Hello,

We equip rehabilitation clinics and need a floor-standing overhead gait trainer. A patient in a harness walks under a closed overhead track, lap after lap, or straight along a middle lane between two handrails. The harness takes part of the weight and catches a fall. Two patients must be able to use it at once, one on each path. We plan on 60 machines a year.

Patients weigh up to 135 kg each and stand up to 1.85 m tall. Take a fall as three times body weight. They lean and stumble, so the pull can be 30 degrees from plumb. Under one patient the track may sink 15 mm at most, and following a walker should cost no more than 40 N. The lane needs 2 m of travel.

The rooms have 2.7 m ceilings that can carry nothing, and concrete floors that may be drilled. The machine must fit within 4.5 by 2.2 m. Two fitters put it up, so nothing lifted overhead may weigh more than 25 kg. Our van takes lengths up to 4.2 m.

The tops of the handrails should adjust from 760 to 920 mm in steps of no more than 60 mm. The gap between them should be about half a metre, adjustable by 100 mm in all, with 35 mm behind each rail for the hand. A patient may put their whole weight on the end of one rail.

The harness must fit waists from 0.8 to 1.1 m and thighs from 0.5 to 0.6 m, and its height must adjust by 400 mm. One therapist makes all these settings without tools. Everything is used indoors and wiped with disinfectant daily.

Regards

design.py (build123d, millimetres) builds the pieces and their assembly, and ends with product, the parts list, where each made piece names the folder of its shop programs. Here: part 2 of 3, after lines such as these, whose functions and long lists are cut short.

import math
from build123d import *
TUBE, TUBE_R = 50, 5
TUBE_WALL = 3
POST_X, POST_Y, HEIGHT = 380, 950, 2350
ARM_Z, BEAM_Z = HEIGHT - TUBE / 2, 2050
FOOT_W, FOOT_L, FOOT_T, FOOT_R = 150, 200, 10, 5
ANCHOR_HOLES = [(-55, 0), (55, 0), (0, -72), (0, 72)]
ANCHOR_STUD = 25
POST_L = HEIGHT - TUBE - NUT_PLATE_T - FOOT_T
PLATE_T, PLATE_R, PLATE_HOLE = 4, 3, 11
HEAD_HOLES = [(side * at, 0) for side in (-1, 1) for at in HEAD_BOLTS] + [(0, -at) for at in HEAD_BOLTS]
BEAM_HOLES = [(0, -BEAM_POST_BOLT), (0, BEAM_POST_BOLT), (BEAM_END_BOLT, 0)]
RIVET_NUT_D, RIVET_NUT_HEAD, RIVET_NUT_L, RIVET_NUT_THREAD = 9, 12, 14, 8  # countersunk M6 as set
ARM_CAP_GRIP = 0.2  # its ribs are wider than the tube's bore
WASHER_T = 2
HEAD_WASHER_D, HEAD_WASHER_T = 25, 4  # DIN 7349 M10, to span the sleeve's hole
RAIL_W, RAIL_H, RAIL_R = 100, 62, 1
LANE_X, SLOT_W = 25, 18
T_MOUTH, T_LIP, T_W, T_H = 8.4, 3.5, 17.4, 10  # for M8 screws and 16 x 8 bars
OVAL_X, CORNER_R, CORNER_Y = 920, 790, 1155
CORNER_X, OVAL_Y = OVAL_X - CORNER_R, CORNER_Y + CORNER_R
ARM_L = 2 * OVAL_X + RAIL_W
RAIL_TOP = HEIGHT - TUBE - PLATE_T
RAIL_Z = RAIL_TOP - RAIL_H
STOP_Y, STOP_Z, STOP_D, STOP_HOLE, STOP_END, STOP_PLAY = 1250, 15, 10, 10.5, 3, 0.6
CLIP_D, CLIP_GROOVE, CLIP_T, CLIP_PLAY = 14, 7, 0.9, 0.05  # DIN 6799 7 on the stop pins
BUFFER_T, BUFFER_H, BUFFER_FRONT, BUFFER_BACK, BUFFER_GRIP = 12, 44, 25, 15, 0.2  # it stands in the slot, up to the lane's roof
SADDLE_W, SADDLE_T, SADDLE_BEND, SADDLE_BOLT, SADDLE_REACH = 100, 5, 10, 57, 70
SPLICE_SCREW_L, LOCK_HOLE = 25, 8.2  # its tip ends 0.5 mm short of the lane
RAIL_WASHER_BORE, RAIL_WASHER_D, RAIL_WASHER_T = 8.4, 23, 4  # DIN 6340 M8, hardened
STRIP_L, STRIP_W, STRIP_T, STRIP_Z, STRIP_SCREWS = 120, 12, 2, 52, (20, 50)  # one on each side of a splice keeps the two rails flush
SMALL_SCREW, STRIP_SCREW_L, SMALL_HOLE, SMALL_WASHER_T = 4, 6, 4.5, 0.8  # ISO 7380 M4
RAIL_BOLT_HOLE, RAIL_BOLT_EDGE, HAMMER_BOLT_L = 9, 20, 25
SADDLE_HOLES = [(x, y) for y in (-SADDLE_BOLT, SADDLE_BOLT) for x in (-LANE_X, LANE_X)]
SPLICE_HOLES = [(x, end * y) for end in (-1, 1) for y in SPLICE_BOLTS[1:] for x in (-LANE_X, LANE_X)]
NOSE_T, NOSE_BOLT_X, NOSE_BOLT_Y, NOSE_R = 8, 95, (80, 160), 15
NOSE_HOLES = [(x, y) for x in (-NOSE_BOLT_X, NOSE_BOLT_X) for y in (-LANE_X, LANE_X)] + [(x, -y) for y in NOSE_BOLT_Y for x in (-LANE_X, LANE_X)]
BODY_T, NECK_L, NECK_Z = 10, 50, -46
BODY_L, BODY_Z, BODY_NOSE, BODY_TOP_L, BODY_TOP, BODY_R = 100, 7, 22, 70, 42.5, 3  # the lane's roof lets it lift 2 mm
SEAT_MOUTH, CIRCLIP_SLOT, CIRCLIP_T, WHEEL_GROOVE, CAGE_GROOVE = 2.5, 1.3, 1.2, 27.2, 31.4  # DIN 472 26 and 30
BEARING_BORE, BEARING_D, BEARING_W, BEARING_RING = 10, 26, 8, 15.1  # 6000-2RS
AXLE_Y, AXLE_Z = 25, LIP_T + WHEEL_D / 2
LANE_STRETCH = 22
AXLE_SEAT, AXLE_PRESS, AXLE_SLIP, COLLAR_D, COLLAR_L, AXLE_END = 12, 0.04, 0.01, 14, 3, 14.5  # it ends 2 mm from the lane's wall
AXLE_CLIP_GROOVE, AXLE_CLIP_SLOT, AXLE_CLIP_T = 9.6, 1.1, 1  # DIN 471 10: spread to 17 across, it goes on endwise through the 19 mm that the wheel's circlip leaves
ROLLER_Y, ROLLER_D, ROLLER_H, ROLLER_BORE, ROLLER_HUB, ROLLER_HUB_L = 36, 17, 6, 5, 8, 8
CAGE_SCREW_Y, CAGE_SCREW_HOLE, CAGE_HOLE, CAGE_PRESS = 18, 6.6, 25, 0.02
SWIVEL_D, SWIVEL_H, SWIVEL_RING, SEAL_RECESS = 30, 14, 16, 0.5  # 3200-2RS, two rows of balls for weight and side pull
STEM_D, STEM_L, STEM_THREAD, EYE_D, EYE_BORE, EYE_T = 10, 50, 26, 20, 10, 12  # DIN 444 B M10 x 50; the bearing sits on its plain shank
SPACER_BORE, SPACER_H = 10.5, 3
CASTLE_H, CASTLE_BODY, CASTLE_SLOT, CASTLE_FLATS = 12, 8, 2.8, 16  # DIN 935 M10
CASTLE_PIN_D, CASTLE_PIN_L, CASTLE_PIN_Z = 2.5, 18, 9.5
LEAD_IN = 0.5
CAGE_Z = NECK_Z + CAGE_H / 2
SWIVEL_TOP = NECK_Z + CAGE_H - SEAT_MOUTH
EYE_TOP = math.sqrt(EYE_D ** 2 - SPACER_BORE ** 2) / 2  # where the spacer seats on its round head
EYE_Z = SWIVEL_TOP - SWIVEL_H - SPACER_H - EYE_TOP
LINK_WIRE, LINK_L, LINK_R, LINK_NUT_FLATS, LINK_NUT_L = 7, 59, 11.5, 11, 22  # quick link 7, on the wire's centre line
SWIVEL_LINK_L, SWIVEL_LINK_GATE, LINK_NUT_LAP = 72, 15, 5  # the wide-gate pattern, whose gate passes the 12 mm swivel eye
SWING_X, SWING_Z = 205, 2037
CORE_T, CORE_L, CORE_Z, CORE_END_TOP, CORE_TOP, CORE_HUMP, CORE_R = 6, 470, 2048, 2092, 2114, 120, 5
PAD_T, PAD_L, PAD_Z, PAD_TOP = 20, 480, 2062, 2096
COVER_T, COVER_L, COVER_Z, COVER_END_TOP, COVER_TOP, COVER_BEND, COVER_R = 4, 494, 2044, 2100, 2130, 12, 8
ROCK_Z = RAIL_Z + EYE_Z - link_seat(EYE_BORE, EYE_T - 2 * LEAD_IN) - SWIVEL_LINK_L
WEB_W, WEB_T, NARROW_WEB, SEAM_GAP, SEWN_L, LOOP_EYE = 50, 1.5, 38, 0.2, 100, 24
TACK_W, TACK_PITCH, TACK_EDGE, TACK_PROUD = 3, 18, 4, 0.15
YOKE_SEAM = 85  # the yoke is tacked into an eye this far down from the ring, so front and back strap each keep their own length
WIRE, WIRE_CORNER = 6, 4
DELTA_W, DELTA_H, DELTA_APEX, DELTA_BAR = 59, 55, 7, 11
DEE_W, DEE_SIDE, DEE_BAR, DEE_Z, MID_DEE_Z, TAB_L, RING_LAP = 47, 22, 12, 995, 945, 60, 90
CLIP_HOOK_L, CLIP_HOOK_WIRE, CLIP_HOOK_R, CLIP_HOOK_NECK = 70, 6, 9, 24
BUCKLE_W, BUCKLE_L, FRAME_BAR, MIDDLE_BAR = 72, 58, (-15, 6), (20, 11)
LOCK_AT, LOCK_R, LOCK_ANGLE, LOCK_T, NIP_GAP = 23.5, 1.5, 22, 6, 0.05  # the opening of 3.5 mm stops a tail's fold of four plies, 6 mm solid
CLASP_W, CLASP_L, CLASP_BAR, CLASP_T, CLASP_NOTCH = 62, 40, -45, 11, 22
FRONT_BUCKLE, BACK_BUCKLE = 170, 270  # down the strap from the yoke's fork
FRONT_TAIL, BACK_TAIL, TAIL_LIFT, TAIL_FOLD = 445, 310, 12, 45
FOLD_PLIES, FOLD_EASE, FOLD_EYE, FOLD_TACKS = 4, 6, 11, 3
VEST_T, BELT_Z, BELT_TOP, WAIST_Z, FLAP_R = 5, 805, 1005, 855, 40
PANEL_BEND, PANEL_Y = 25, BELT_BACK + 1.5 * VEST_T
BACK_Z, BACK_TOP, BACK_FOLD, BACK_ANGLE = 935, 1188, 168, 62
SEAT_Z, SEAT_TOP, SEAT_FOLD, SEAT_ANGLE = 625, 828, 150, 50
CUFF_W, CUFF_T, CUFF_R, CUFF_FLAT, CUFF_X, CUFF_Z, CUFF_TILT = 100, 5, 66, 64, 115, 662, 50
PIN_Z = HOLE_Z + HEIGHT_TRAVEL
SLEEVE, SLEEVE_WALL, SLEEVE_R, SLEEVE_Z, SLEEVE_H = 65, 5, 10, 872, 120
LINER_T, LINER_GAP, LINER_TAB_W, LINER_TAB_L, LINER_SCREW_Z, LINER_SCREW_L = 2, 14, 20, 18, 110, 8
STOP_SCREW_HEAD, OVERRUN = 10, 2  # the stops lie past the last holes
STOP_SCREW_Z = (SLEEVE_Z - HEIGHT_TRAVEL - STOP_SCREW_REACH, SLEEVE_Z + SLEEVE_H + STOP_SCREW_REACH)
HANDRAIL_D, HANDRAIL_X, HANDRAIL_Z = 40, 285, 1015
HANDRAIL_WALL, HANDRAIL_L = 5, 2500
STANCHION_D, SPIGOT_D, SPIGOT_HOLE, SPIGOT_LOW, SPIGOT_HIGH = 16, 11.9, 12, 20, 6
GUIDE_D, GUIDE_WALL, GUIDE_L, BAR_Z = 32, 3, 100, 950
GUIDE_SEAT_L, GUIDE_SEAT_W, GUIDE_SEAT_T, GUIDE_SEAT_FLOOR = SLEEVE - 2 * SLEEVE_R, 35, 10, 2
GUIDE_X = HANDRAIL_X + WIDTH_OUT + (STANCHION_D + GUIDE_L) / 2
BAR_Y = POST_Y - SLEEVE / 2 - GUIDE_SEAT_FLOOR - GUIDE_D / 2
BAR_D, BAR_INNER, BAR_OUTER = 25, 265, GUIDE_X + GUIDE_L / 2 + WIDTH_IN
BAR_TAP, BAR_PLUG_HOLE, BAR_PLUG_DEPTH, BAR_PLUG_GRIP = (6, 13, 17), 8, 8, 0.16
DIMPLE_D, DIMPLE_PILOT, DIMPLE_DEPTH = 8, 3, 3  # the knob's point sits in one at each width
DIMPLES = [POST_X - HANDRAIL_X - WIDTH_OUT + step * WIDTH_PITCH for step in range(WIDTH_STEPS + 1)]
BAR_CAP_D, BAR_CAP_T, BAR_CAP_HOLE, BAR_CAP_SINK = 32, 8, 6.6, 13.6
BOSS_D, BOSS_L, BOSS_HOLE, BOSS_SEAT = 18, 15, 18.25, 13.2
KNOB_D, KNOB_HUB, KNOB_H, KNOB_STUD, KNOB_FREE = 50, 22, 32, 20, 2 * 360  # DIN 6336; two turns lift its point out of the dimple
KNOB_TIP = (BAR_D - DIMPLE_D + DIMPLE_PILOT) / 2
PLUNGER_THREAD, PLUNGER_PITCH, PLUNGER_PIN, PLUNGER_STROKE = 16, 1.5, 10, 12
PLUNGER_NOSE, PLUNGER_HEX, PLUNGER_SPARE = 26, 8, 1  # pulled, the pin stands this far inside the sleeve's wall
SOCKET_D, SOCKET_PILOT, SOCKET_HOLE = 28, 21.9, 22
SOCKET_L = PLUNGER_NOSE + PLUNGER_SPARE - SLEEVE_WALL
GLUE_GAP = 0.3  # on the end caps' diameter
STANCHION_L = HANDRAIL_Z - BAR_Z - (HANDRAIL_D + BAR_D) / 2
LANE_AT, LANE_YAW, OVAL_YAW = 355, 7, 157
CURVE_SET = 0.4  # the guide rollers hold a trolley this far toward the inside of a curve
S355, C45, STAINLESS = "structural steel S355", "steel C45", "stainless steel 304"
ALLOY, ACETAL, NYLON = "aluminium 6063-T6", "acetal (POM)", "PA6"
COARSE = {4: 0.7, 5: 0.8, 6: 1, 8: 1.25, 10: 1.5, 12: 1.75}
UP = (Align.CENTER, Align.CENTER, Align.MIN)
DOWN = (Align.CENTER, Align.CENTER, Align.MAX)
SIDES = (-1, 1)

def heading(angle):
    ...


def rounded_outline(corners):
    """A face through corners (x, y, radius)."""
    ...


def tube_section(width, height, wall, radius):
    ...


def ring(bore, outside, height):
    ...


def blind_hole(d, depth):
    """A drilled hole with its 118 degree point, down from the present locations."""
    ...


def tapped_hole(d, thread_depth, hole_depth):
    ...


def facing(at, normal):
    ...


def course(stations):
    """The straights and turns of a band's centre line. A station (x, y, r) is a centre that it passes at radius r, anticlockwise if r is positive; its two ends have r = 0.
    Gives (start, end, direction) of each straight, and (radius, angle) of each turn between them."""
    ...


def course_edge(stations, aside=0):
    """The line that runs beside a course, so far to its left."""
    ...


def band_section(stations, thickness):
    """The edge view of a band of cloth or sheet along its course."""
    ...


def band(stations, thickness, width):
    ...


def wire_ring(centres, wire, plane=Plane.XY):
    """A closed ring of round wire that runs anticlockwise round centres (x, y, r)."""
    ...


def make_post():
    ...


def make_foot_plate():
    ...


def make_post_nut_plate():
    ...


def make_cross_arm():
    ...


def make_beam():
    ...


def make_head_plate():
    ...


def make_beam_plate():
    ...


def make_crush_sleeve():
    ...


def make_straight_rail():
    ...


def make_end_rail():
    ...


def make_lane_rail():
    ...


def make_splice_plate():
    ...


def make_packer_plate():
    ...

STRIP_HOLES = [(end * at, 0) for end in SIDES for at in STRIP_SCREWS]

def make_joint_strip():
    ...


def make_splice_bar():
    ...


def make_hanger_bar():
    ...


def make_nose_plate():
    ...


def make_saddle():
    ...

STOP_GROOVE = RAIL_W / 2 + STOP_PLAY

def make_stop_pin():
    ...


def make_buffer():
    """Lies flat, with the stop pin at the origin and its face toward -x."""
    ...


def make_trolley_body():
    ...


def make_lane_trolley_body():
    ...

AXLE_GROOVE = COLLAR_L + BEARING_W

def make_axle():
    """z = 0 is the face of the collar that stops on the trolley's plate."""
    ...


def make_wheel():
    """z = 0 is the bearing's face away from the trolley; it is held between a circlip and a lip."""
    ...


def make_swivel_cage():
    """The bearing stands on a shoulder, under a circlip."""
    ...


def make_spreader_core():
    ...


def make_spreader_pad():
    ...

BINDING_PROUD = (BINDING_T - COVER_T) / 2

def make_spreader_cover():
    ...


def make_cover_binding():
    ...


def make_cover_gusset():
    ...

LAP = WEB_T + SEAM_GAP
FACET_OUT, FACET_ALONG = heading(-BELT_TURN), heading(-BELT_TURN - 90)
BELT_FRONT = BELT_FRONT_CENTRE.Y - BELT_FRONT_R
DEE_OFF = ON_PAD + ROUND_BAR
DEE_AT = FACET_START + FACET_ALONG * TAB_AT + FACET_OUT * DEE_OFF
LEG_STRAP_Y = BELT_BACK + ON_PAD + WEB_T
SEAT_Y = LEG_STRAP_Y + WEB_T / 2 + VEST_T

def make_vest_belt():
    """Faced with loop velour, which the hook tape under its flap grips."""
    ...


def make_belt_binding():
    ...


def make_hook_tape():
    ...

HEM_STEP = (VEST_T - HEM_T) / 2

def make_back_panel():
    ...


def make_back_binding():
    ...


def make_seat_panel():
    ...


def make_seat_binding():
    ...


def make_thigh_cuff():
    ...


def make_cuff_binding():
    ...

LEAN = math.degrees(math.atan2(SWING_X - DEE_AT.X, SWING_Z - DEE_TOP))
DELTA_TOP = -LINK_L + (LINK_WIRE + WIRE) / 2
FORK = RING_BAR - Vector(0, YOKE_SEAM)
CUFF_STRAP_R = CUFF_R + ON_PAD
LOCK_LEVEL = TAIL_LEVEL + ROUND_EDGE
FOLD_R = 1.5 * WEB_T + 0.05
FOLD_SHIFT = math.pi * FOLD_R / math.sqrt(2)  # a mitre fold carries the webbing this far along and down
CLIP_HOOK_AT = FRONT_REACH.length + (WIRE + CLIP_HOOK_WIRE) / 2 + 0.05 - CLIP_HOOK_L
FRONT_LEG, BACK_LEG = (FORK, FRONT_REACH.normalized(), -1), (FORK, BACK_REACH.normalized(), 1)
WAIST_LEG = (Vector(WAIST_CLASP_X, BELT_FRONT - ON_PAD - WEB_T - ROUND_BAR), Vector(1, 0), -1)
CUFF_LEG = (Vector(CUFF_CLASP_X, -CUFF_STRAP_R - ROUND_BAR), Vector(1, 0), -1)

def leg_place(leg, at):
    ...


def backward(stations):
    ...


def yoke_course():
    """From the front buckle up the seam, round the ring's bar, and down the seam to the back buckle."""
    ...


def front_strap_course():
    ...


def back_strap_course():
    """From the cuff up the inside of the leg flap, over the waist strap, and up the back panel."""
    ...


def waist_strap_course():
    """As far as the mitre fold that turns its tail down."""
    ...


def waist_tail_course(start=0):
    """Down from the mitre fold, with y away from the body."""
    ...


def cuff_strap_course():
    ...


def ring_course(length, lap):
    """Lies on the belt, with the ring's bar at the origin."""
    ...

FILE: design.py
def ring_tab_course():
    return ring_course(TAB_L, TAB_L)


def ring_strap_course():
    return ring_course(DEE_Z - WAIST_Z + WEB_W / 2, RING_LAP)  # it goes on down under the waist strap


def loop_tacks(stations, lap):
    """The bar tacks that close the loop at the start of a course, each as a place and its depth."""
    loop = next(angle for _, angle in course(stations)[1] if abs(angle) > 150)
    seam = Wire(course_edge(stations, math.copysign(LAP - TACK_PROUD - WEB_T / 2, loop) / 2).edges())
    shares = [at / seam.length for at in range(TACK_EDGE, lap - LOOP_EYE - TACK_W, TACK_PITCH)]
    return [(Plane(origin=seam @ share, x_dir=seam % share, z_dir=(0, 0, 1)), LAP + TACK_PROUD + WEB_T / 2) for share in shares]


def tack_through(at, way, plies):
    return Plane(origin=at, x_dir=heading(way), z_dir=(0, 0, 1)), (plies - 1) * LAP + WEB_T + 2 * TACK_PROUD


def fold_tacks(stations):
    """Through all four plies of the fold that ends a course."""
    straights, turns = course(stations)
    (start, _, way), first = straights[-1], FOLD_EYE + TACK_W
    middle = start + heading(way + math.copysign(90, turns[-1][1])) * LAP / 2
    return [tack_through(middle + heading(way) * (first + k * (TAIL_FOLD - 2 * first) / (FOLD_TACKS - 1)), way, FOLD_PLIES) for k in range(FOLD_TACKS)]


def sewn_band(stations, width, tacks):
    webbing = band(stations, WEB_T, width)
    with BuildPart() as strap:
        add(webbing)
        for place, depth in tacks:
            with Locations(place):
                Box(TACK_W, depth, width - 2 * TACK_EDGE)
    return strap.part


def make_yoke_strap():
    run = yoke_course()
    eye = [tack_through(FORK + Vector(0, at), 90, 2) for at in range(TACK_EDGE, YOKE_SEAM - LOOP_EYE, TACK_PITCH)]
    return sewn_band(run, WEB_W, loop_tacks(run, SEWN_L) + eye + loop_tacks(backward(run), SEWN_L))


def make_front_strap():
    run = front_strap_course()
    return sewn_band(run, WEB_W, loop_tacks(run, SEWN_L) + fold_tacks(run))


def make_back_strap():
    run = back_strap_course()
    return sewn_band(run, WEB_W, fold_tacks(run))


def make_waist_strap():
    *laced, (x, y, _) = waist_strap_course()
    crease = Plane(origin=(x, y - FOLD_R, 0), x_dir=(0, 1, 0), z_dir=(1, 0, -1))
    hang = Plane(origin=(x + FOLD_SHIFT, y - 2 * FOLD_R, -FOLD_SHIFT), x_dir=(0, 0, -1), z_dir=(-1, 0, 0))
    round_run, down_run = [*laced, (x + WEB_W, y, 0)], waist_tail_course(-WEB_W)
    girth = sewn_band(round_run, WEB_W, loop_tacks(round_run, SEWN_L))
    tail = hang * sewn_band(down_run, WEB_W, fold_tacks(down_run))
    turn = crease * Helix(2 * math.pi * FOLD_R, math.pi * FOLD_R, FOLD_R)
    with BuildPart() as strap:
        add(girth)
        add(tail)
        with Locations(crease):
            Box(2 * FOLD_R + WEB_T + SEAM_GAP, 2 * WEB_W, 3 * WEB_W, align=(Align.CENTER, Align.MIN, Align.CENTER), mode=Mode.SUBTRACT)
        sweep(strap.faces().sort_by_distance((x + WEB_T / 2, y, WEB_T / 2))[0], turn, is_frenet=True)
    return strap.part


def make_cuff_strap():
    run = cuff_strap_course()
    return sewn_band(run, WEB_W, loop_tacks(run, SEWN_L) + fold_tacks(run))


def make_ring_tab():
    run = ring_tab_course()
    return sewn_band(run, NARROW_WEB, loop_tacks(backward(run), TAB_L))


def make_ring_strap():
    run = ring_strap_course()
    return sewn_band(run, NARROW_WEB, loop_tacks(backward(run), RING_LAP))


# ======== Parallel bars

def make_carriage_sleeve():
    section = tube_section(SLEEVE, SLEEVE, SLEEVE_WALL, SLEEVE_R)
    with BuildPart() as sleeve:
        extrude(section, amount=SLEEVE_H)
        with Locations(facing((0, 0, PIN_Z - SLEEVE_Z), (0, 1, 0))):
            Cylinder(SOCKET_HOLE / 2, SLEEVE, align=UP, mode=Mode.SUBTRACT)
        with Locations(facing((0, 0, LINER_SCREW_Z), (1, 0, 0))):
            Hole(SMALL_SCREW / 2)  # M4 in both walls
    return sleeve.part


LINER_X = SLEEVE / 2 - SLEEVE_WALL - LINER_T / 2


def liner_course():
    """Seen from above: half way round the sleeve's bore, short of plunger and stops."""
    corner, r = SLEEVE / 2 - SLEEVE_R, SLEEVE_R - SLEEVE_WALL - LINER_T / 2
    return [(LINER_GAP / 2, -LINER_X, 0), (corner, -corner, r), (corner, corner, r), (LINER_GAP / 2, LINER_X, 0)]


def liner_tab_course():
    """Seen from the side: over the sleeve's rim, and down its outside."""
    r = (SLEEVE_WALL + LINER_T) / 2
    return [(LINER_X, SLEEVE_H - LINER_T, 0), (LINER_X + r, SLEEVE_H, -r), (LINER_X + 2 * r, SLEEVE_H - LINER_TAB_L, 0)]


def make_glide_liner():
    channel, tab = band_section(liner_course(), LINER_T), Plane.XZ * band_section(liner_tab_course(), LINER_T)
    with BuildPart() as liner:
        extrude(channel, amount=SLEEVE_H, dir=(0, 0, 1))
        extrude(tab, amount=LINER_TAB_W / 2, both=True)
        with Locations(facing((0, 0, LINER_SCREW_Z), (1, 0, 0))):
            Hole(SMALL_HOLE / 2)
    return liner.part


def make_guide_seat():
    """Lies on z = 0, with its cope along x."""
    with BuildPart() as seat:
        Box(GUIDE_SEAT_L, GUIDE_SEAT_W, GUIDE_SEAT_T, align=UP)
        with Locations(facing((0, 0, GUIDE_SEAT_FLOOR + GUIDE_D / 2), (1, 0, 0))):
            Cylinder(GUIDE_D / 2, 2 * GUIDE_SEAT_L, mode=Mode.SUBTRACT)
    return seat.part


def make_bar_guide():
    """Along x, toward the post, with the knob's hole on top."""
    with BuildPart() as guide:
        with BuildSketch(Plane.YZ):
            Circle(GUIDE_D / 2)
            Circle(GUIDE_D / 2 - GUIDE_WALL, mode=Mode.SUBTRACT)
        extrude(amount=GUIDE_L / 2, both=True)
        with Locations((POST_X - GUIDE_X, 0, 0)):
            Cylinder(BOSS_HOLE / 2, GUIDE_D, align=UP, mode=Mode.SUBTRACT)
    return guide.part


def make_knob_boss():
    with BuildPart() as boss:
        Cylinder(BOSS_D / 2, BOSS_L, align=UP)
        chamfer(boss.edges().filter_by(GeomType.CIRCLE), LEAD_IN)
        Hole(10 / 2)  # M10
    return boss.part


def make_plunger_socket():
    with BuildPart() as socket:
        Cylinder(SOCKET_D / 2, SOCKET_L, align=UP)
        Cylinder(SOCKET_PILOT / 2, SLEEVE_WALL, align=DOWN)
        ends = socket.edges().filter_by(GeomType.CIRCLE).sort_by(Axis.Z)
        chamfer([ends[0], ends[-1]], LEAD_IN)
        Hole(PLUNGER_THREAD / 2)  # M16 x 1.5
    return socket.part


def make_cross_bar():
    """Along z, from the stanchion's axis toward the post."""
    with BuildPart() as bar:
        with Locations((0, 0, BAR_INNER - HANDRAIL_X)):
            Cylinder(BAR_D / 2, BAR_OUTER - BAR_INNER, align=UP)
        chamfer(bar.edges().filter_by(GeomType.CIRCLE), LEAD_IN)
        with Locations(facing((0, 0, 0), (0, 1, 0))):
            Hole(SPIGOT_HOLE / 2)
        with Locations([facing((BAR_D / 2, 0, z), (1, 0, 0)) for z in DIMPLES]):
            blind_hole(DIMPLE_PILOT, DIMPLE_DEPTH)
            Cone(0, DIMPLE_D / 2, DIMPLE_D / 2, align=DOWN, mode=Mode.SUBTRACT)
        with Locations((0, 0, BAR_OUTER - HANDRAIL_X)):
            tapped_hole(*BAR_TAP)
        with Locations(facing((0, 0, BAR_INNER - HANDRAIL_X), (0, 0, -1))):
            blind_hole(BAR_PLUG_HOLE, BAR_PLUG_DEPTH)
    return bar.part


def make_bar_stop():
    with BuildPart() as stop:
        Cylinder(BAR_CAP_D / 2, BAR_CAP_T, align=UP)
        chamfer(stop.edges().filter_by(GeomType.CIRCLE).sort_by(Axis.Z)[-1], 2 * LEAD_IN)
        with Locations((0, 0, BAR_CAP_T)):
            CounterSinkHole(BAR_CAP_HOLE / 2, BAR_CAP_SINK / 2, counter_sink_angle=90)
    return stop.part


def make_stanchion():
    with BuildPart() as stanchion:
        with Locations((0, 0, -SPIGOT_LOW)):
            Cylinder(SPIGOT_D / 2, SPIGOT_LOW + STANCHION_L + SPIGOT_HIGH, align=UP)
        chamfer(stanchion.edges().filter_by(GeomType.CIRCLE), LEAD_IN)
        Cylinder(STANCHION_D / 2, STANCHION_L, align=UP)
    return stanchion.part


def make_handrail():
    with BuildPart() as handrail:
        with BuildSketch(Plane.XZ):
            Circle(HANDRAIL_D / 2)
            Circle(HANDRAIL_D / 2 - HANDRAIL_WALL, mode=Mode.SUBTRACT)
        extrude(amount=HANDRAIL_L / 2, both=True)
        with GridLocations(0, 2 * BAR_Y, 1, 2):
            Cylinder(SPIGOT_HOLE / 2, HANDRAIL_D, align=DOWN, mode=Mode.SUBTRACT)
    return handrail.part


# ======== Bought parts

def cap_screw(d, length, head_d, key):
    with BuildPart() as screw:
        Cylinder(head_d / 2, d, align=UP)
        chamfer(screw.edges().sort_by(Axis.Z)[-1], d / 10)
        Cylinder(d / 2, length, align=DOWN)
        chamfer(screw.edges().sort_by(Axis.Z)[0], 0.6)
        with BuildSketch(Plane.XY.offset(d)):
            RegularPolygon(key / 2, 6, major_radius=False)
        extrude(amount=-0.55 * d, mode=Mode.SUBTRACT)
    return screw.part


def button_head_screw(d, length, head_d, key):
    height, tip = 0.55 * d, d / 10
    with BuildPart() as screw:
        with BuildSketch(Plane.XZ):
            with BuildLine():
                Polyline((0.38 * d, height), (0, height), (0, -length), (d / 2 - tip, -length), (d / 2, tip - length), (d / 2, 0), (head_d / 2, 0), (head_d / 2, d / 12))
                RadiusArc((0.38 * d, height), (head_d / 2, d / 12), d)
            make_face()
        revolve(axis=Axis.Z)
        with BuildSketch(Plane.XY.offset(height)):
            RegularPolygon(key / 2, 6, major_radius=False)
        extrude(amount=-d / 3, mode=Mode.SUBTRACT)
    return screw.part


def make_countersunk_screw():
    with BuildPart() as screw:
        Cylinder(3, 16, align=DOWN)
        Cone(3, 6.72, 3.72, align=DOWN)
        with BuildSketch():
            RegularPolygon(2, 6, major_radius=False)
        extrude(amount=-2.5, mode=Mode.SUBTRACT)
    return screw.part


def hexagon(flats, height):
    with BuildPart() as blank:
        Cylinder(flats / math.sqrt(3) + 0.01, height, align=UP)
        chamfer(blank.edges().filter_by(GeomType.CIRCLE), flats / 16)
        with BuildSketch():
            RegularPolygon(flats / 2, 6, major_radius=False)
        extrude(amount=height, mode=Mode.INTERSECT)
    return blank.part


def make_dome_nut():
    blank, dome, height = hexagon(16, 8), 7.6, 20
    with BuildPart() as nut:
        add(blank)
        Cylinder(dome, height - dome, align=UP)
        with Locations((0, 0, height - dome)):
            Sphere(dome)
        Cylinder(5, 12, align=UP, mode=Mode.SUBTRACT)
    return nut.part


def flange_nut(d, flats, height, flange):
    blank = hexagon(flats, height)
    with BuildPart() as nut:
        add(blank)
        Cylinder(flange / 2, d / 5, align=UP)
        Hole(d / 2)
    return nut.part


def make_rivet_nut():
    with BuildPart() as nut:
        Cylinder(RIVET_NUT_D / 2, RIVET_NUT_L, align=DOWN)
        Cone(RIVET_NUT_D / 2, RIVET_NUT_HEAD / 2, (RIVET_NUT_HEAD - RIVET_NUT_D) / 2, align=DOWN)
        with Locations((0, 0, -TUBE_WALL)):
            Cylinder(RIVET_NUT_HEAD / 2, 1.8, align=DOWN)  # the fold that setting makes
        CounterBoreHole(3, 3.5, RIVET_NUT_L - RIVET_NUT_THREAD)
    return nut.part


def spring_pin(d, length):
    with BuildPart() as pin:
        Cylinder(d / 2, length, align=DOWN)
        chamfer(pin.edges().filter_by(GeomType.CIRCLE), d / 16)
        Hole(d / 2 - round(d / 5, 1))
        Box(d, d / 10, length, align=(Align.MIN, Align.CENTER, Align.MAX), mode=Mode.SUBTRACT)
    return pin.part


def circlip(bore, groove):
    lug = Vector(bore / 2 - 1.6, 0).rotate(Axis.Z, 25)
    with BuildPart() as clip:
        with BuildSketch():
            Circle(groove / 2)
            Circle(groove / 2 - 2.8, mode=Mode.SUBTRACT)
            with Locations(lug, (lug.X, -lug.Y)):
                Circle(1.9)
                Circle(1, mode=Mode.SUBTRACT)
            Rectangle(bore + 2, bore / 4, align=(Align.MIN, Align.CENTER), mode=Mode.SUBTRACT)
        extrude(amount=-CIRCLIP_T)
    return clip.part


def make_axle_clip():
    back, lug_reach, lug_w, plier_hole, gap = 1.8, 3.3, 3, 1.5, 1
    r = AXLE_CLIP_GROOVE / 2
    with BuildPart() as clip:
        with BuildSketch():
            Circle(r + lug_reach)
            Rectangle(AXLE_CLIP_GROOVE, 2 * lug_w + gap, align=(Align.MIN, Align.CENTER), mode=Mode.INTERSECT)
            with Locations((-back / 4, 0)):
                Circle(r + 3 * back / 4)
            Circle(r, mode=Mode.SUBTRACT)
            Rectangle(AXLE_CLIP_GROOVE, gap, align=(Align.MIN, Align.CENTER), mode=Mode.SUBTRACT)
            with Locations([(r + lug_reach / 2 - 0.3, side * (gap + lug_w) / 2) for side in SIDES]):
                Circle(plier_hole / 2, mode=Mode.SUBTRACT)
        extrude(amount=AXLE_CLIP_T)
    return clip.part


def make_castle_nut():
    blank = hexagon(CASTLE_FLATS, CASTLE_H)
    with BuildPart() as nut:
        add(blank)
        Hole(STEM_D / 2)
        with Locations((0, 0, CASTLE_H)), PolarLocations(0, 3, angular_range=180):
            Box(CASTLE_SLOT, 2 * CASTLE_FLATS, CASTLE_H - CASTLE_BODY, align=DOWN, mode=Mode.SUBTRACT)
    return nut.part


def make_floor_anchor():
    with BuildPart() as anchor:
        Cylinder(5, ANCHOR_STUD, align=UP)
        chamfer(anchor.edges().sort_by(Axis.Z)[-1], 1)
    return anchor.part


def make_hammer_bolt():
    head = rounded_outline([(-8.5, -4, 0.6), (8.5, -4, 3.9), (8.5, 4, 0.6), (-8.5, 4, 3.9)])
    with BuildPart() as bolt:
        extrude(head, amount=-5)
        Cylinder(4, HAMMER_BOLT_L, align=UP)
        chamfer(bolt.edges().sort_by(Axis.Z)[-1], 0.8)
        with Locations((0, 0, HAMMER_BOLT_L)):
            Box(10, 1, 1, align=DOWN, mode=Mode.SUBTRACT)  # this mark lies across the rail when the head has turned
    return bolt.part


def make_e_clip():
    with BuildPart() as clip:
        with BuildSketch():
            Circle(CLIP_D / 2)
            Circle(CLIP_GROOVE / 2, mode=Mode.SUBTRACT)
            Rectangle(CLIP_D, 0.84 * CLIP_GROOVE, align=(Align.MIN, Align.CENTER), mode=Mode.SUBTRACT)
        extrude(amount=CLIP_T)
    return clip.part


def make_arm_cap():
    bore, corner = TUBE - 2 * TUBE_WALL, TUBE_R - TUBE_WALL
    skirt, rib = tube_section(bore - 2, bore - 2, 1.5, corner), tube_section(bore + ARM_CAP_GRIP, bore + ARM_CAP_GRIP, 2, corner + 0.5)
    with BuildPart() as cap:
        with BuildSketch():
            RectangleRounded(TUBE, TUBE, TUBE_R)
        extrude(amount=6)
        fillet(cap.edges().group_by(Axis.Z)[-1], 3)
        extrude(skirt, amount=-14)
        for depth in (4, 8, 12):
            extrude(Pos(0, 0, -depth) * rib, amount=1)
    return cap.part


def round_plug(d, height, shank, depth, bore=0):
    with BuildPart() as plug:
        Cylinder(d / 2, height, align=UP)
        fillet(plug.edges().sort_by(Axis.Z)[-1], 0.7 * height)
        Cylinder(shank / 2, depth, align=DOWN)
        chamfer(plug.edges().sort_by(Axis.Z)[0], LEAD_IN)
        if bore:
            Cylinder(bore / 2, depth, align=DOWN, mode=Mode.SUBTRACT)
    return plug.part


def make_swivel_outer_ring():
    """With its balls and seals."""
    with BuildPart() as outer:
        Cylinder(SWIVEL_D / 2, SWIVEL_H, align=UP)
        with Locations((0, 0, SEAL_RECESS / 2), (0, 0, SWIVEL_H - SEAL_RECESS / 2)):
            Cylinder(CAGE_HOLE / 2, SEAL_RECESS, mode=Mode.SUBTRACT)
        Hole((SWIVEL_RING + 0.1) / 2)
    return outer.part


PIN_IN_STEM = SWIVEL_TOP + CASTLE_PIN_Z - EYE_Z


def make_swivel_eye():
    with BuildPart() as eye:
        Sphere(EYE_D / 2)
        Box(EYE_D, EYE_T, EYE_D, mode=Mode.INTERSECT)
        Cylinder(STEM_D / 2, STEM_L, align=UP)
        chamfer(eye.edges().sort_by(Axis.Z)[-1], 0.8)
        with Locations([facing((0, side * EYE_T / 2, 0), (0, side, 0)) for side in SIDES]):
            CounterSinkHole(EYE_BORE / 2, EYE_BORE / 2 + LEAD_IN, counter_sink_angle=90)
        with Locations(facing((0, 0, PIN_IN_STEM), (0, 1, 0))):
            Cylinder(CASTLE_PIN_D / 2, 2 * STEM_D, mode=Mode.SUBTRACT)
    return eye.part


def gated_link(length, nut_length, nut_top):
    """Hangs from the wire of its upper end, in the YZ plane."""
    loop = wire_ring([(0, -LINK_R, LINK_R), (0, LINK_R - length, LINK_R)], LINK_WIRE, Plane.YZ)
    gate = hexagon(LINK_NUT_FLATS, nut_length)
    with BuildPart() as link:
        add(loop)
        with Locations((0, LINK_R, -nut_top - nut_length)):
            add(gate)
    return link.part


def make_quick_link():
    return gated_link(LINK_L, LINK_NUT_L, (LINK_L - LINK_NUT_L) / 2)


def make_swivel_link():
    """Its nut spans the gate, and runs back along the rest of the straight to open it."""
    nut_length = SWIVEL_LINK_GATE + 2 * LINK_NUT_LAP
    return gated_link(SWIVEL_LINK_L, nut_length, SWIVEL_LINK_L - LINK_R - LINK_NUT_LAP - nut_length)


def make_delta_ring():
    """Hangs from its apex, in the XZ plane."""
    x, r, shoulder = DELTA_W / 2 - WIRE_CORNER, WIRE_CORNER, DELTA_BAR + 4 - DELTA_H
    loop = wire_ring([(0, -DELTA_APEX, DELTA_APEX), (-x, shoulder, r), (-x, r - DELTA_H, r), (x, r - DELTA_H, r), (x, shoulder, r)], WIRE, Plane.XZ)
    with BuildPart() as delta:
        add(loop)
        with Locations(facing((0, 0, DELTA_BAR - DELTA_H), (1, 0, 0))):
            Cylinder(WIRE / 2 - 0.7, DELTA_W)
    return delta.part


def make_dee_ring():
    """The straight bar lies along z, the bow toward +x."""
    z, r = DEE_W / 2 - WIRE_CORNER, WIRE_CORNER
    loop = wire_ring([(r, z, r), (r, -z, r), (DEE_SIDE, 0, DEE_W / 2)], WIRE, Plane.XZ)
    with BuildPart() as dee:
        add(loop)
        with Locations((DEE_BAR, 0, 0)):
            Cylinder(WIRE / 2 - 0.7, DEE_W)
    return dee.part


def make_strap_hook():
    """The strap's bar lies along z, the hook toward +x."""
    z, r, neck = DELTA_W / 2 - WIRE_CORNER, WIRE_CORNER, CLIP_HOOK_NECK
    eye = wire_ring([(r, z, r), (r, -z, r), (neck - 10, 0, 10)], WIRE, Plane.XZ)
    link = wire_ring([(neck + 6 + CLIP_HOOK_R, 0, CLIP_HOOK_R - 2), (CLIP_HOOK_L - CLIP_HOOK_R, 0, CLIP_HOOK_R)], CLIP_HOOK_WIRE)
    with BuildPart() as hook:
        with Locations(facing((neck - 3.5, 0, 0), (1, 0, 0))):
            Cylinder(5, 14, align=UP)
        add(eye)
        add(link)
    return hook.part


def ladder_lock(plan, cheek, bars, length):
    """Two cheeks, round bars along z between them, and a thumb tab toward +x that starts with the locking edge."""
    window, under = WEB_W + 1, LOCK_LEVEL - LOCK_R
    apex = LOCK_AT - LOCK_R / math.tan(math.radians(LOCK_ANGLE / 2))
    tab = rounded_outline([(apex, under, LOCK_R), (length, under, 1), (length, under + LOCK_T / 2, 1), (apex + LOCK_T / math.tan(math.radians(LOCK_ANGLE)), under + LOCK_T, 10)])
    with BuildPart() as lock:
        extrude(cheek, amount=BUCKLE_W, both=True)
        Box(4 * length, BUCKLE_W, window, mode=Mode.SUBTRACT)
        extrude(tab, amount=BUCKLE_W, both=True)
        with Locations([MIDDLE_BAR, *bars]):
            Cylinder(WIRE / 2, window + 2)
        extrude(Plane.XZ * plan, amount=BUCKLE_W, both=True, mode=Mode.INTERSECT)
    return lock.part


def make_buckle():
    """The yoke is sewn round the bar at the origin."""
    top, middle = FRAME_BAR[0] - WIRE, MIDDLE_BAR[0]
    half = [(top, 33, 6), (middle / 2, BUCKLE_W / 2 + 1, 60), (BUCKLE_L - 16, 31, 22)]
    plan = rounded_outline([*half, (BUCKLE_L + 2, 0, 22), *[(x, -z, r) for x, z, r in reversed(half)]])
    cheek = rounded_outline([(top, 2, 2), (0, -6, 12), (BUCKLE_L - 14, 3, 0), (BUCKLE_L - 14, 6, 0), (middle, 18, 12), (top, 10, 2)])
    return ladder_lock(plan, cheek, [(0, 0), FRAME_BAR], BUCKLE_L)


def make_clasp():
    """A side-release buckle with a ladder lock on its plug."""
    start, under, socket = CLASP_BAR - WIRE, -3.5, CLASP_BAR + 2 * WIRE
    plan = rounded_outline([(x, z, 5) for x, z in ((start, -CLASP_W / 2), (CLASP_L + 1, -CLASP_W / 2), (CLASP_L + 1, CLASP_W / 2), (start, CLASP_W / 2))])
    cheek = rounded_outline([(start, under, 2), (CLASP_L - 4, under, 3), (CLASP_L - 4, 8, 3), (MIDDLE_BAR[0], 17, 6), (2 * WIRE, under + CLASP_T, 5), (start, under + CLASP_T, 5)])
    lock = ladder_lock(plan, cheek, [(CLASP_BAR, 0)], CLASP_L)
    with BuildPart() as clasp:
        add(lock)
        with Locations((socket, under, 0)):
            Box(2 * WIRE - socket, CLASP_T, CLASP_W, align=(Align.MIN, Align.MIN, Align.CENTER))
        with Locations([facing(((socket + WIRE) / 2, y, side * CLASP_W / 2), (0, 1, 0)) for y in (under, under + CLASP_T) for side in SIDES]):
            Cylinder(CLASP_NOTCH / 2, CLASP_T / 2, mode=Mode.SUBTRACT)  # the prongs are squeezed here
        with Locations((WIRE, under + CLASP_T, 0)):
            Box(1, 2, CLASP_W, mode=Mode.SUBTRACT)  # where plug and socket meet
    return clasp.part


def make_star_knob():
    with BuildPart() as knob:
        with BuildSketch(Plane.XY.offset(KNOB_H / 2)) as star:
            Circle(KNOB_D / 2)
            with PolarLocations(KNOB_D / 2 + 2, 7):
                Circle(7, mode=Mode.SUBTRACT)
            fillet(star.vertices(), 3)
        extrude(amount=KNOB_H / 2)
        fillet(knob.edges().group_by(Axis.Z)[-1], 2)
        Cylinder(KNOB_HUB / 2, KNOB_H / 2, align=UP)
        Cylinder(5, KNOB_STUD, align=DOWN)
        chamfer(knob.edges().sort_by(Axis.Z)[0], (10 - DIMPLE_PILOT) / 2)
    return knob.part


def make_plunger_body():
    blank = hexagon(19, PLUNGER_HEX)
    with BuildPart() as body:
        add(blank)
        Cylinder(PLUNGER_THREAD / 2, PLUNGER_NOSE, align=DOWN)
        Hole(PLUNGER_PIN / 2 + 0.03)
    return body.part


def make_plunger_pin():
    with BuildPart() as pin:
        with Locations((0, 0, PLUNGER_HEX)):
            Cylinder(PLUNGER_PIN / 2, PLUNGER_HEX + PLUNGER_NOSE + PLUNGER_STROKE, align=DOWN)
            Cylinder(9, 14, align=UP)
        with Locations((0, 0, PLUNGER_HEX + 14)):
            Cylinder(15, 9, align=UP)
        fillet(pin.edges().sort_by(Axis.Z)[-1], 4)
        chamfer(pin.edges().sort_by(Axis.Z)[0], 2 * LEAD_IN)
    return pin.part


if __name__ == "__main__":
    # ---- Places: frame
    corners = [(side, end) for end in SIDES for side in SIDES]
    posts = [Pos(side * POST_X, end * POST_Y, 0) * Rot(0, 0, 90 - 90 * end) for side, end in corners]
    head_joints = [Location(Plane.XZ.shift_origin((side * POST_X, 0, ARM_Z)).offset(-end * POST_Y)) for side, end in corners]
    beam_joints = [Location(Plane(origin=(side * POST_X, end * POST_Y, BEAM_Z), x_dir=(0, -end, 0), z_dir=(-1, 0, 0))) for side, end in corners]
    plate_faces = (TUBE / 2, -TUBE / 2 - PLATE_T)
    frame_bolts = [joint * Pos(*hole) for joint in head_joints for hole in HEAD_HOLES] + [joint * Pos(*hole) for joint in beam_joints for hole in BEAM_HOLES]
    grip = TUBE / 2 + PLATE_T
    over = Rot(180, 0, 0)

    # ---- Places: rails
    rail_joints = [Pos(side * OVAL_X, end * POST_Y, RAIL_TOP) for side, end in corners]
    lane_hangers = [Pos(0, end * POST_Y, RAIL_TOP) for end in SIDES]
    noses = [Rot(0, 0, 90 - 90 * end) * Pos(0, OVAL_Y, RAIL_TOP) for end in SIDES]
    saddles = [place * Pos(0, 0, PLATE_T) for place in rail_joints + lane_hangers]
    saddle_bolts = [place * Pos(*hole, SADDLE_T) for place in saddles for hole in SADDLE_HOLES]

    splice_screws = [place * Pos(*hole, PLATE_T) for place in rail_joints for hole in SPLICE_HOLES]
    strips = [place * Location(Plane(origin=(side * RAIL_W / 2, 0, STRIP_Z - RAIL_H), x_dir=(0, 1, 0), z_dir=(side, 0, 0))) for side in SIDES for place in rail_joints]
    nose_bolts = [place * Pos(x, y) * Rot(0, 0, 90 * (abs(x) == NOSE_BOLT_X)) for place in noses for x, y in NOSE_HOLES]
    stops = [Pos(0, end * STOP_Y, RAIL_Z + STOP_Z) * Rot(0, 90, 0) for end in SIDES]
    buffers = [Location(Plane(origin=(side * LANE_X - end * BUFFER_T / 2, end * STOP_Y, RAIL_Z + STOP_Z), x_dir=(0, end, 0), z_dir=(end, 0, 0))) for side, end in corners]

    # ---- Places: the lane's carrier, then the oval's
    trolleys = [Pos(0, LANE_AT, RAIL_Z), Pos(-CORNER_X, OVAL_Y - CURVE_SET, RAIL_Z) * Rot(0, 0, 90)]
    cheeks = [place * Rot(0, 0, turn) * Pos(LANE_X, 0) for place in trolleys for turn in (0, 180)]
    hubs = [place * facing((BODY_T / 2, end * (AXLE_Y + stretch), AXLE_Z), (1, 0, 0)) for place, stretch in zip(cheeks, (LANE_STRETCH, LANE_STRETCH, 0, 0)) for end in SIDES]
    spindles = [place * facing((0, ROLLER_Y, BODY_Z), (0, 0, -1)) for place in cheeks]
    carriers = [Pos(place.position.X, place.position.Y, 0) * Rot(0, 0, yaw) for place, yaw in zip(trolleys, (LANE_YAW, OVAL_YAW))]
    spreaders = [place * Pos(0, 0, COVER_Z) * Rot(90, 0, 0) for place in carriers]
    eyes = [place * Pos(side * SWING_X, 0, SWING_Z) * Rot(0, side * LEAN, 0) for place in carriers for side in SIDES]
    straps = [place * Location(Plane.YZ) for place in eyes]
    waists = [place * Pos(0, 0, WAIST_Z) for place in carriers]
    front_dees = [place * Location(Plane(origin=(side * DEE_AT.X, DEE_AT.Y, DEE_Z), x_dir=(0, 0, 1), z_dir=(-FACET_OUT.Y, side * FACET_OUT.X, 0))) for place in carriers for side in SIDES]
    mid_dees = [place * Location(Plane(origin=(0, BELT_FRONT - DEE_OFF, MID_DEE_Z), x_dir=(0, 0, -1), z_dir=(-1, 0, 0))) for place in carriers]
    cuffs = [place * Pos(side * CUFF_X, LEG_STRAP_Y - WEB_T - CUFF_STRAP_R, CUFF_Z) * Rot(0, 90 + side * (90 - CUFF_TILT), 0) for place in carriers for side in SIDES]

    # ---- Places: parallel bars, left then right
    ends = [(side, end) for side in SIDES for end in SIDES]
    carriages = [Pos(side * POST_X, end * POST_Y, 0) * Rot(0, 0, 90 - 90 * end) for side, end in ends]
    carriage_stops = [place * facing((0, TUBE / 2, z), (0, 1, 0)) for z in STOP_SCREW_Z for place in carriages]
    knobs = [place * facing((0, BAR_Y - POST_Y, BAR_Z), (0, -1, 0)) for place in carriages]
    liners = [place * Pos(0, 0, SLEEVE_Z) * Rot(0, 0, turn) for place in carriages for turn in (0, 180)]
    liner_screws = [place * facing((SLEEVE / 2 + LINER_T, 0, LINER_SCREW_Z), (1, 0, 0)) for place in liners]
    guide_seats = [place * Location(Plane(origin=(0, -SLEEVE / 2, BAR_Z), x_dir=(1, 0, 0), z_dir=(0, -1, 0))) for place in carriages]
    plungers = [place * facing((0, SLEEVE / 2, PIN_Z), (0, 1, 0)) for place in carriages]
    guides = [Location(Plane(origin=(side * GUIDE_X, end * BAR_Y, BAR_Z), x_dir=(side, 0, 0), z_dir=(0, -end, 0))) for side, end in ends]
    bars = [Location(Plane(origin=(side * HANDRAIL_X, end * BAR_Y, BAR_Z), x_dir=(0, -end, 0), z_dir=(side, 0, 0))) for side, end in ends]

    post, foot_plate, post_nut_plate, cross_arm, beam = make_post(), make_foot_plate(), make_post_nut_plate(), make_cross_arm(), make_beam()
    head_plate, beam_plate, crush_sleeve, arm_cap = make_head_plate(), make_beam_plate(), make_crush_sleeve(), make_arm_cap()
    frame_bolt, head_bolt, washer, dome_nut = cap_screw(10, 70, 16, 8), cap_screw(10, 65, 16, 8), ring(10.5, 20, WASHER_T), make_dome_nut()
    head_washer, floor_anchor, anchor_nut = ring(10.5, HEAD_WASHER_D, HEAD_WASHER_T), make_floor_anchor(), flange_nut(10, 15, 10, 21.8)
    straight_rail, end_rail, lane_rail, splice_bar, hanger_bar = make_straight_rail(), make_end_rail(), make_lane_rail(), make_splice_bar(), make_hanger_bar()
    splice_plate, packer_plate, nose_plate, saddle = make_splice_plate(), make_packer_plate(), make_nose_plate(), make_saddle()
    splice_screw, saddle_bolt, hammer_bolt, rail_nut = cap_screw(8, SPLICE_SCREW_L, 13, 6), cap_screw(8, SPLICE_SCREW_L + SADDLE_T, 13, 6), make_hammer_bolt(), flange_nut(8, 13, 8, 17.9)
    rail_washer, joint_strip = ring(RAIL_WASHER_BORE, RAIL_WASHER_D, RAIL_WASHER_T), make_joint_strip()
    strip_screw, liner_screw = (button_head_screw(SMALL_SCREW, length, 7.6, 2.5) for length in (STRIP_SCREW_L, LINER_SCREW_L))
    small_washer = ring(4.3, 9, SMALL_WASHER_T)
    button_screw, rivet_nut, stop_pin, buffer, e_clip = button_head_screw(6, 20, 10.5, 4), make_rivet_nut(), make_stop_pin(), make_buffer(), make_e_clip()
    trolley_body, lane_trolley_body = make_trolley_body(), make_lane_trolley_body()
    axle, axle_clip, wheel, swivel_cage = make_axle(), make_axle_clip(), make_wheel(), make_swivel_cage()
    inner_ring, outer_ring, wheel_circlip = ring(BEARING_BORE, BEARING_RING, BEARING_W), ring(BEARING_RING + 0.1, BEARING_D, BEARING_W), circlip(BEARING_D, WHEEL_GROOVE)
    roller_hub, guide_roller, roller_screw = ring(ROLLER_BORE, ROLLER_HUB, ROLLER_HUB_L), ring(ROLLER_HUB + 0.1, ROLLER_D, ROLLER_H), cap_screw(ROLLER_BORE, 16, 8.5, 4)
    swivel_inner_ring, swivel_outer_ring, swivel_circlip = ring(STEM_D, SWIVEL_RING, SWIVEL_H), make_swivel_outer_ring(), circlip(SWIVEL_D, CAGE_GROOVE)
    swivel_eye, eye_spacer, castle_nut, swivel_pin = make_swivel_eye(), ring(SPACER_BORE, SWIVEL_RING, SPACER_H), make_castle_nut(), spring_pin(CASTLE_PIN_D, CASTLE_PIN_L)
    spreader_core, spreader_pad, spreader_cover = make_spreader_core(), make_spreader_pad(), make_spreader_cover()
    cover_binding, cover_gusset, quick_link, swivel_link = make_cover_binding(), make_cover_gusset(), make_quick_link(), make_swivel_link()
    delta_ring, dee_ring, strap_hook, buckle, clasp = make_delta_ring(), make_dee_ring(), make_strap_hook(), make_buckle(), make_clasp()
    yoke_strap, front_strap, back_strap, waist_strap = make_yoke_strap(), make_front_strap(), make_back_strap(), make_waist_strap()
    ring_strap, ring_tab, cuff_strap, thigh_cuff = make_ring_strap(), make_ring_tab(), make_cuff_strap(), make_thigh_cuff()
    vest_belt, hook_tape, back_panel, seat_panel = make_vest_belt(), make_hook_tape(), make_back_panel(), make_seat_panel()
    belt_binding, back_binding, seat_binding, cuff_binding = make_belt_binding(), make_back_binding(), make_seat_binding(), make_cuff_binding()
    carriage_sleeve, glide_liner, guide_seat = make_carriage_sleeve(), make_glide_liner(), make_guide_seat()
    bar_guide, knob_boss, plunger_socket = make_bar_guide(), make_knob_boss(), make_plunger_socket()
    star_knob, plunger_body, plunger_pin, stop_screw = make_star_knob(), make_plunger_body(), make_plunger_pin(), cap_screw(6, 16, STOP_SCREW_HEAD, 5)
    cross_bar, bar_stop, bar_screw, stanchion, handrail = make_cross_bar(), make_bar_stop(), make_countersunk_screw(), make_stanchion(), make_handrail()
    bar_plug, handrail_cap = round_plug(BAR_D - 1, 4, BAR_PLUG_HOLE + BAR_PLUG_GRIP, BAR_PLUG_DEPTH - 1), round_plug(HANDRAIL_D, 5, HANDRAIL_D - 2 * HANDRAIL_WALL - GLUE_GAP, 14, 26)

    assembly = Compound(children=[
        *[place * foot_plate for place in posts],  # Foot plate
        *[place * Pos(0, 0, FOOT_T) * post for place in posts],  # Post
        *[place * Pos(0, 0, FOOT_T + POST_L) * post_nut_plate for place in posts],  # Post nut plate
        *[place * Pos(*hole) * floor_anchor for place in posts for hole in ANCHOR_HOLES],  # Floor anchor
        *[place * Pos(*hole, FOOT_T) * anchor_nut for place in posts for hole in ANCHOR_HOLES],  # Anchor nut
        *[Pos(0, end * POST_Y, ARM_Z) * cross_arm for end in SIDES],  # Cross arm
        *[facing((side * ARM_L / 2, end * POST_Y, ARM_Z), (side, 0, 0)) * arm_cap for side, end in corners],  # Arm cap
        *[Pos(side * POST_X, 0, BEAM_Z) * beam for side in SIDES],  # Beam
        *[joint * Pos(0, 0, face) * head_plate for face in plate_faces for joint in head_joints],  # Head plate
        *[joint * Pos(0, 0, face) * beam_plate for face in plate_faces for joint in beam_joints],  # Beam plate
        *[place * crush_sleeve for place in frame_bolts + [place * Pos(0, 0, ARM_Z) for place in posts]],  # Crush sleeve
        *[place * over * Pos(0, 0, grip + WASHER_T) * frame_bolt for place in frame_bolts],  # Frame bolt
        *[place * flip * Pos(0, 0, grip) * washer for flip in (over, Location()) for place in frame_bolts],  # Washer
        *[place * Pos(0, 0, grip + WASHER_T) * dome_nut for place in frame_bolts],  # Frame nut
        *[place * Pos(0, 0, HEIGHT) * head_washer for place in posts],  # Head washer
        *[place * Pos(0, 0, HEIGHT + HEAD_WASHER_T) * head_bolt for place in posts],  # Head bolt

        *[Pos(side * OVAL_X, 0, RAIL_Z) * straight_rail for side in SIDES],  # Straight rail
        *[Rot(0, 0, 90 - 90 * end) * Pos(0, POST_Y, RAIL_Z) * end_rail for end in SIDES],  # End rail
        Pos(0, 0, RAIL_Z) * lane_rail,  # Lane rail-1
        *[place * Pos(side * LANE_X, 0, -T_LIP) * splice_bar for place in rail_joints for side in SIDES],  # Splice bar
        *[place * Pos(side * LANE_X, 0, -T_LIP) * hanger_bar for place in lane_hangers for side in SIDES],  # Hanger bar
        *[place * splice_plate for place in rail_joints],  # Splice plate
        *[place * packer_plate for place in lane_hangers],  # Packer plate
        *[place * nose_plate for place in noses],  # Nose plate
        *[place * saddle for place in saddles],  # Saddle
        *[place * rivet_nut for place in [place * Pos(0, 0, TUBE) for place in saddles] + carriage_stops],  # Rivet nut
        *[place * Pos(0, 0, TUBE + SADDLE_T) * button_screw for place in saddles],  # Saddle screw
        *[place * rail_washer for place in saddle_bolts + splice_screws],  # Rail washer
        *[place * Pos(0, 0, RAIL_WASHER_T) * saddle_bolt for place in saddle_bolts],  # Saddle bolt
        *[place * Pos(0, 0, RAIL_WASHER_T) * splice_screw for place in splice_screws],  # Splice screw
        *[place * joint_strip for place in strips],  # Joint strip
        *[place * Pos(*hole, STRIP_T) * strip_screw for place in strips for hole in STRIP_HOLES],  # Strip screw
        *[place * Pos(0, 0, -T_LIP) * hammer_bolt for place in nose_bolts],  # Hammer bolt
        *[place * Pos(0, 0, NOSE_T) * rail_nut for place in nose_bolts],  # Rail nut
        *[place * stop_pin for place in stops],  # Stop pin
        *[place * flip * Pos(0, 0, STOP_GROOVE) * e_clip for place in stops for flip in (over, Location())],  # Stop clip
        *[place * buffer for place in buffers],  # Buffer

        *[place * lane_trolley_body for place in cheeks[:2]],  # Lane trolley body
        *[place * trolley_body for place in cheeks[2:]],  # Trolley body
        *[place * axle for place in hubs],  # Axle
        *[place * Pos(0, 0, AXLE_GROOVE) * over * wheel for place in hubs],  # Wheel
        *[place * Pos(0, 0, COLLAR_L) * inner_ring for place in hubs],  # Wheel bearing inner
        *[place * Pos(0, 0, COLLAR_L) * outer_ring for place in hubs],  # Wheel bearing outer
        *[place * Pos(0, 0, AXLE_GROOVE + (CIRCLIP_SLOT - CIRCLIP_T) / 2) * over * wheel_circlip for place in hubs],  # Wheel circlip
        *[place * Pos(0, 0, AXLE_GROOVE + (AXLE_CLIP_SLOT - AXLE_CLIP_T) / 2) * axle_clip for place in hubs],  # Axle clip
        *[place * roller_hub for place in spindles],  # Roller hub
        *[place * Pos(0, 0, (ROLLER_HUB_L - ROLLER_H) / 2) * guide_roller for place in spindles],  # Guide roller
        *[place * Pos(0, 0, ROLLER_HUB_L) * roller_screw for place in spindles],  # Roller screw
        *[place * Pos(0, 0, CAGE_Z) * swivel_cage for place in trolleys],  # Swivel cage
        *[place * facing((BODY_T / 2, end * CAGE_SCREW_Y, CAGE_Z), (1, 0, 0)) * button_screw for place in cheeks for end in SIDES],  # Cage screw
        *[place * Pos(0, 0, SWIVEL_TOP - SWIVEL_H) * swivel_outer_ring for place in trolleys],  # Swivel bearing outer
        *[place * Pos(0, 0, SWIVEL_TOP - SWIVEL_H) * swivel_inner_ring for place in trolleys],  # Swivel bearing inner
        *[place * Pos(0, 0, SWIVEL_TOP + (CIRCLIP_SLOT + CIRCLIP_T) / 2) * swivel_circlip for place in trolleys],  # Swivel circlip
        *[place * Pos(0, 0, RAIL_Z + EYE_Z) * swivel_eye for place in carriers],  # Swivel eye
        *[place * Pos(0, 0, RAIL_Z + EYE_Z + EYE_TOP) * eye_spacer for place in carriers],  # Eye spacer
        *[place * Pos(0, 0, RAIL_Z + SWIVEL_TOP) * castle_nut for place in carriers],  # Swivel nut
        *[place * facing((0, CASTLE_PIN_L / 2, RAIL_Z + EYE_Z + PIN_IN_STEM), (0, 1, 0)) * swivel_pin for place in carriers],  # Swivel pin

        *[place * Pos(0, 0, ROCK_Z) * over * swivel_link for place in carriers],  # Swivel link
        *[place * spreader_core for place in spreaders],  # Spreader core
        *[place * Pos(0, (PAD_Z + PAD_TOP) / 2 - COVER_Z) * flip * Pos(0, 0, CORE_T / 2) * spreader_pad for place in spreaders for flip in (Location(), over)],  # Spreader pad
        *[place * Pos(0, 0, COVER_Z) * Rot(0, 0, 90) * spreader_cover for place in carriers],  # Spreader cover
        *[place * Pos(0, 0, COVER_Z - BINDING_PROUD) * Rot(0, 0, 90) * cover_binding for place in carriers],  # Cover binding
        *[place * cover_gusset for place in spreaders],  # Cover gusset

        *[place * quick_link for place in eyes],  # Quick link
        *[place * Pos(0, 0, DELTA_TOP) * delta_ring for place in eyes],  # Delta ring
        *[place * yoke_strap for place in straps],  # Yoke strap
        *[place * leg_place(*seat) * buckle for seat in ((FRONT_LEG, FRONT_BUCKLE), (BACK_LEG, BACK_BUCKLE)) for place in straps],  # Buckle
        *[place * front_strap for place in straps],  # Front strap
        *[place * back_strap for place in straps],  # Back strap
        *[place * leg_place(FRONT_LEG, CLIP_HOOK_AT) * strap_hook for place in straps],  # Strap hook
        *[place * Pos(0, 0, (BELT_Z + BELT_TOP) / 2) * vest_belt for place in carriers],  # Vest belt
        *[place * Pos(0, 0, (BELT_Z + BELT_TOP) / 2) * belt_binding for place in carriers],  # Belt binding
        *[place * Pos(0, BELT_FRONT + VEST_T / 2, (BELT_Z + BELT_TOP) / 2) * Rot(-90, 0, 0) * hook_tape for place in carriers],  # Hook tape
        *[place * Pos(0, PANEL_Y, BACK_Z) * Rot(90, 0, 0) * back_panel for place in carriers],  # Back panel
        *[place * Pos(0, PANEL_Y - HEM_STEP, BACK_Z) * Rot(90, 0, 0) * back_binding for place in carriers],  # Back binding
        *[place * Pos(0, SEAT_Y, SEAT_TOP) * Rot(90, 0, 0) * seat_panel for place in carriers],  # Seat panel
        *[place * Pos(0, SEAT_Y - HEM_STEP, SEAT_TOP) * Rot(90, 0, 0) * seat_binding for place in carriers],  # Seat binding
        *[place * waist_strap for place in waists],  # Waist strap
        *[place * dee_ring for place in front_dees + mid_dees],  # D-ring
        *[place * ring_strap for place in front_dees],  # Ring strap
        *[place * ring_tab for place in mid_dees],  # Ring tab
        *[place * thigh_cuff for place in cuffs],  # Thigh cuff
        *[place * cuff_binding for place in cuffs],  # Cuff binding
        *[place * cuff_strap for place in cuffs],  # Cuff strap
        *[place * leg_place(leg, 0) * clasp for places, leg in ((waists, WAIST_LEG), (cuffs, CUFF_LEG)) for place in places],  # Clasp

        *[place * Pos(0, 0, SLEEVE_Z) * carriage_sleeve for place in carriages],  # Carriage sleeve
        *[place * glide_liner for place in liners],  # Glide liner
        *[place * small_washer for place in liner_screws],  # Liner washer
        *[place * Pos(0, 0, SMALL_WASHER_T) * liner_screw for place in liner_screws],  # Liner screw
        *[place * guide_seat for place in guide_seats],  # Guide seat
        *[place * bar_guide for place in guides],  # Bar guide
        *[place * Pos(0, 0, BOSS_SEAT) * knob_boss for place in knobs],  # Knob boss
        *[place * Pos(0, 0, KNOB_TIP + KNOB_STUD) * star_knob for place in knobs],  # Star knob
        *[place * plunger_socket for place in plungers],  # Plunger socket
        *[place * Pos(0, 0, SOCKET_L) * plunger_body for place in plungers],  # Plunger body
        *[place * Pos(0, 0, SOCKET_L) * plunger_pin for place in plungers],  # Plunger pin
        *[place * stop_screw for place in carriage_stops],  # Stop screw
        *[place * cross_bar for place in bars],  # Cross bar
        *[place * Pos(0, 0, BAR_OUTER - HANDRAIL_X) * bar_stop for place in bars],  # Bar stop
        *[place * Pos(0, 0, BAR_OUTER - HANDRAIL_X + BAR_CAP_T - 0.08) * bar_screw for place in bars],  # Bar screw
        *[place * Pos(0, 0, BAR_INNER - HANDRAIL_X) * over * bar_plug for place in bars],  # Bar plug
        *[Pos(side * HANDRAIL_X, end * BAR_Y, BAR_Z + BAR_D / 2) * stanchion for side, end in ends],  # Stanchion
        *[Pos(side * HANDRAIL_X, 0, HANDRAIL_Z) * handrail for side in SIDES],  # Handrail
        *[facing((side * HANDRAIL_X, end * HANDRAIL_L / 2, HANDRAIL_Z), (0, end, 0)) * handrail_cap for side, end in ends],  # Handrail cap
    ])

    def named(piece, *numbers):
        return [f"{piece}-{number}" for number in numbers]

    def share(piece, k, each=1):
        """The copies of a piece that belong to the k-th of several like sets."""
        return named(piece, *range(k * each + 1, (k + 1) * each + 1))

    def point(place, *at):
        return list((place * Pos(*at or (0, 0, 0))).position)

    def way(place, *toward):
        return list((place * Pos(*toward)).position - place.position)

    def put(copies, source=None, travel=0, **more):
        return {"put": copies, **({"from": source, "travel": travel} if source else {}), **more}

    def made(name, material, finish, **more):
        return {name: {"folder": name.lower().replace(" ", "_"), "material": material, "finish": finish, **more}}

    def thread(male, d, start, end, pitch=None):
        return [{"male": male, "d": d, "pitch": pitch or COARSE[d], "from": [0, 0, start], "to": [0, 0, end]}]

    WHITE, BRIGHT, BLACK, CLOTH, WEBBING = "#e6e6e0 paint", "stainless steel", "black plastic", "#121317 fabric", "#1c1e23 fabric"
    above, below, left, right, near, far = [0, 0, 1], [0, 0, -1], [-1, 0, 0], [1, 0, 0], [0, -1, 0], [0, 1, 0]

    pieces = {
        **made("Foot plate", S355, WHITE), **made("Post", S355, WHITE), **made("Post nut plate", S355, WHITE),
        **made("Cross arm", S355, WHITE), **made("Beam", S355, WHITE), **made("Head plate", S355, WHITE), **made("Beam plate", S355, WHITE),
        **made("Crush sleeve", S355, "zinc steel"),
        **made("Straight rail", ALLOY, "aluminium"), **made("End rail", ALLOY, "aluminium"), **made("Lane rail", ALLOY, "#b4b7ba paint"),
        **made("Splice plate", S355, "zinc steel"), **made("Packer plate", S355, "zinc steel"), **made("Nose plate", S355, WHITE), **made("Saddle", S355, WHITE), **made("Joint strip", S355, "zinc steel"),
        **made("Splice bar", S355, "zinc steel"), **made("Hanger bar", S355, "zinc steel"), **made("Stop pin", STAINLESS, BRIGHT), **made("Buffer", "rubber", "black rubber"),
        **made("Lane trolley body", S355, "zinc steel"), **made("Trolley body", S355, "zinc steel"), **made("Axle", C45, "blackened steel"), **made("Wheel", NYLON, "white plastic"), **made("Swivel cage", S355, "zinc steel"),
        **made("Spreader core", S355, "black paint"), **made("Spreader pad", "foam", "black foam"), **made("Spreader cover", "fabric", WEBBING),
        **made("Cover binding", "fabric", "#8c1622 fabric"), **made("Cover gusset", "fabric", WEBBING),
        **made("Yoke strap", "fabric", WEBBING), **made("Front strap", "fabric", WEBBING), **made("Back strap", "fabric", WEBBING),
        **made("Waist strap", "fabric", WEBBING), **made("Ring tab", "fabric", WEBBING), **made("Cuff strap", "fabric", WEBBING), **made("Ring strap", "fabric", WEBBING),
        **made("Vest belt", "fabric", CLOTH), **made("Hook tape", "fabric", CLOTH), **made("Back panel", "fabric", CLOTH), **made("Seat panel", "fabric", CLOTH), **made("Thigh cuff", "fabric", CLOTH),
        **made("Belt binding", "fabric", WEBBING), **made("Back binding", "fabric", WEBBING), **made("Seat binding", "fabric", WEBBING), **made("Cuff binding", "fabric", WEBBING),
        **made("Carriage sleeve", STAINLESS, BRIGHT), **made("Glide liner", ACETAL, "grey plastic"), **made("Guide seat", STAINLESS, BRIGHT), **made("Bar guide", STAINLESS, BRIGHT), **made("Knob boss", STAINLESS, BRIGHT),
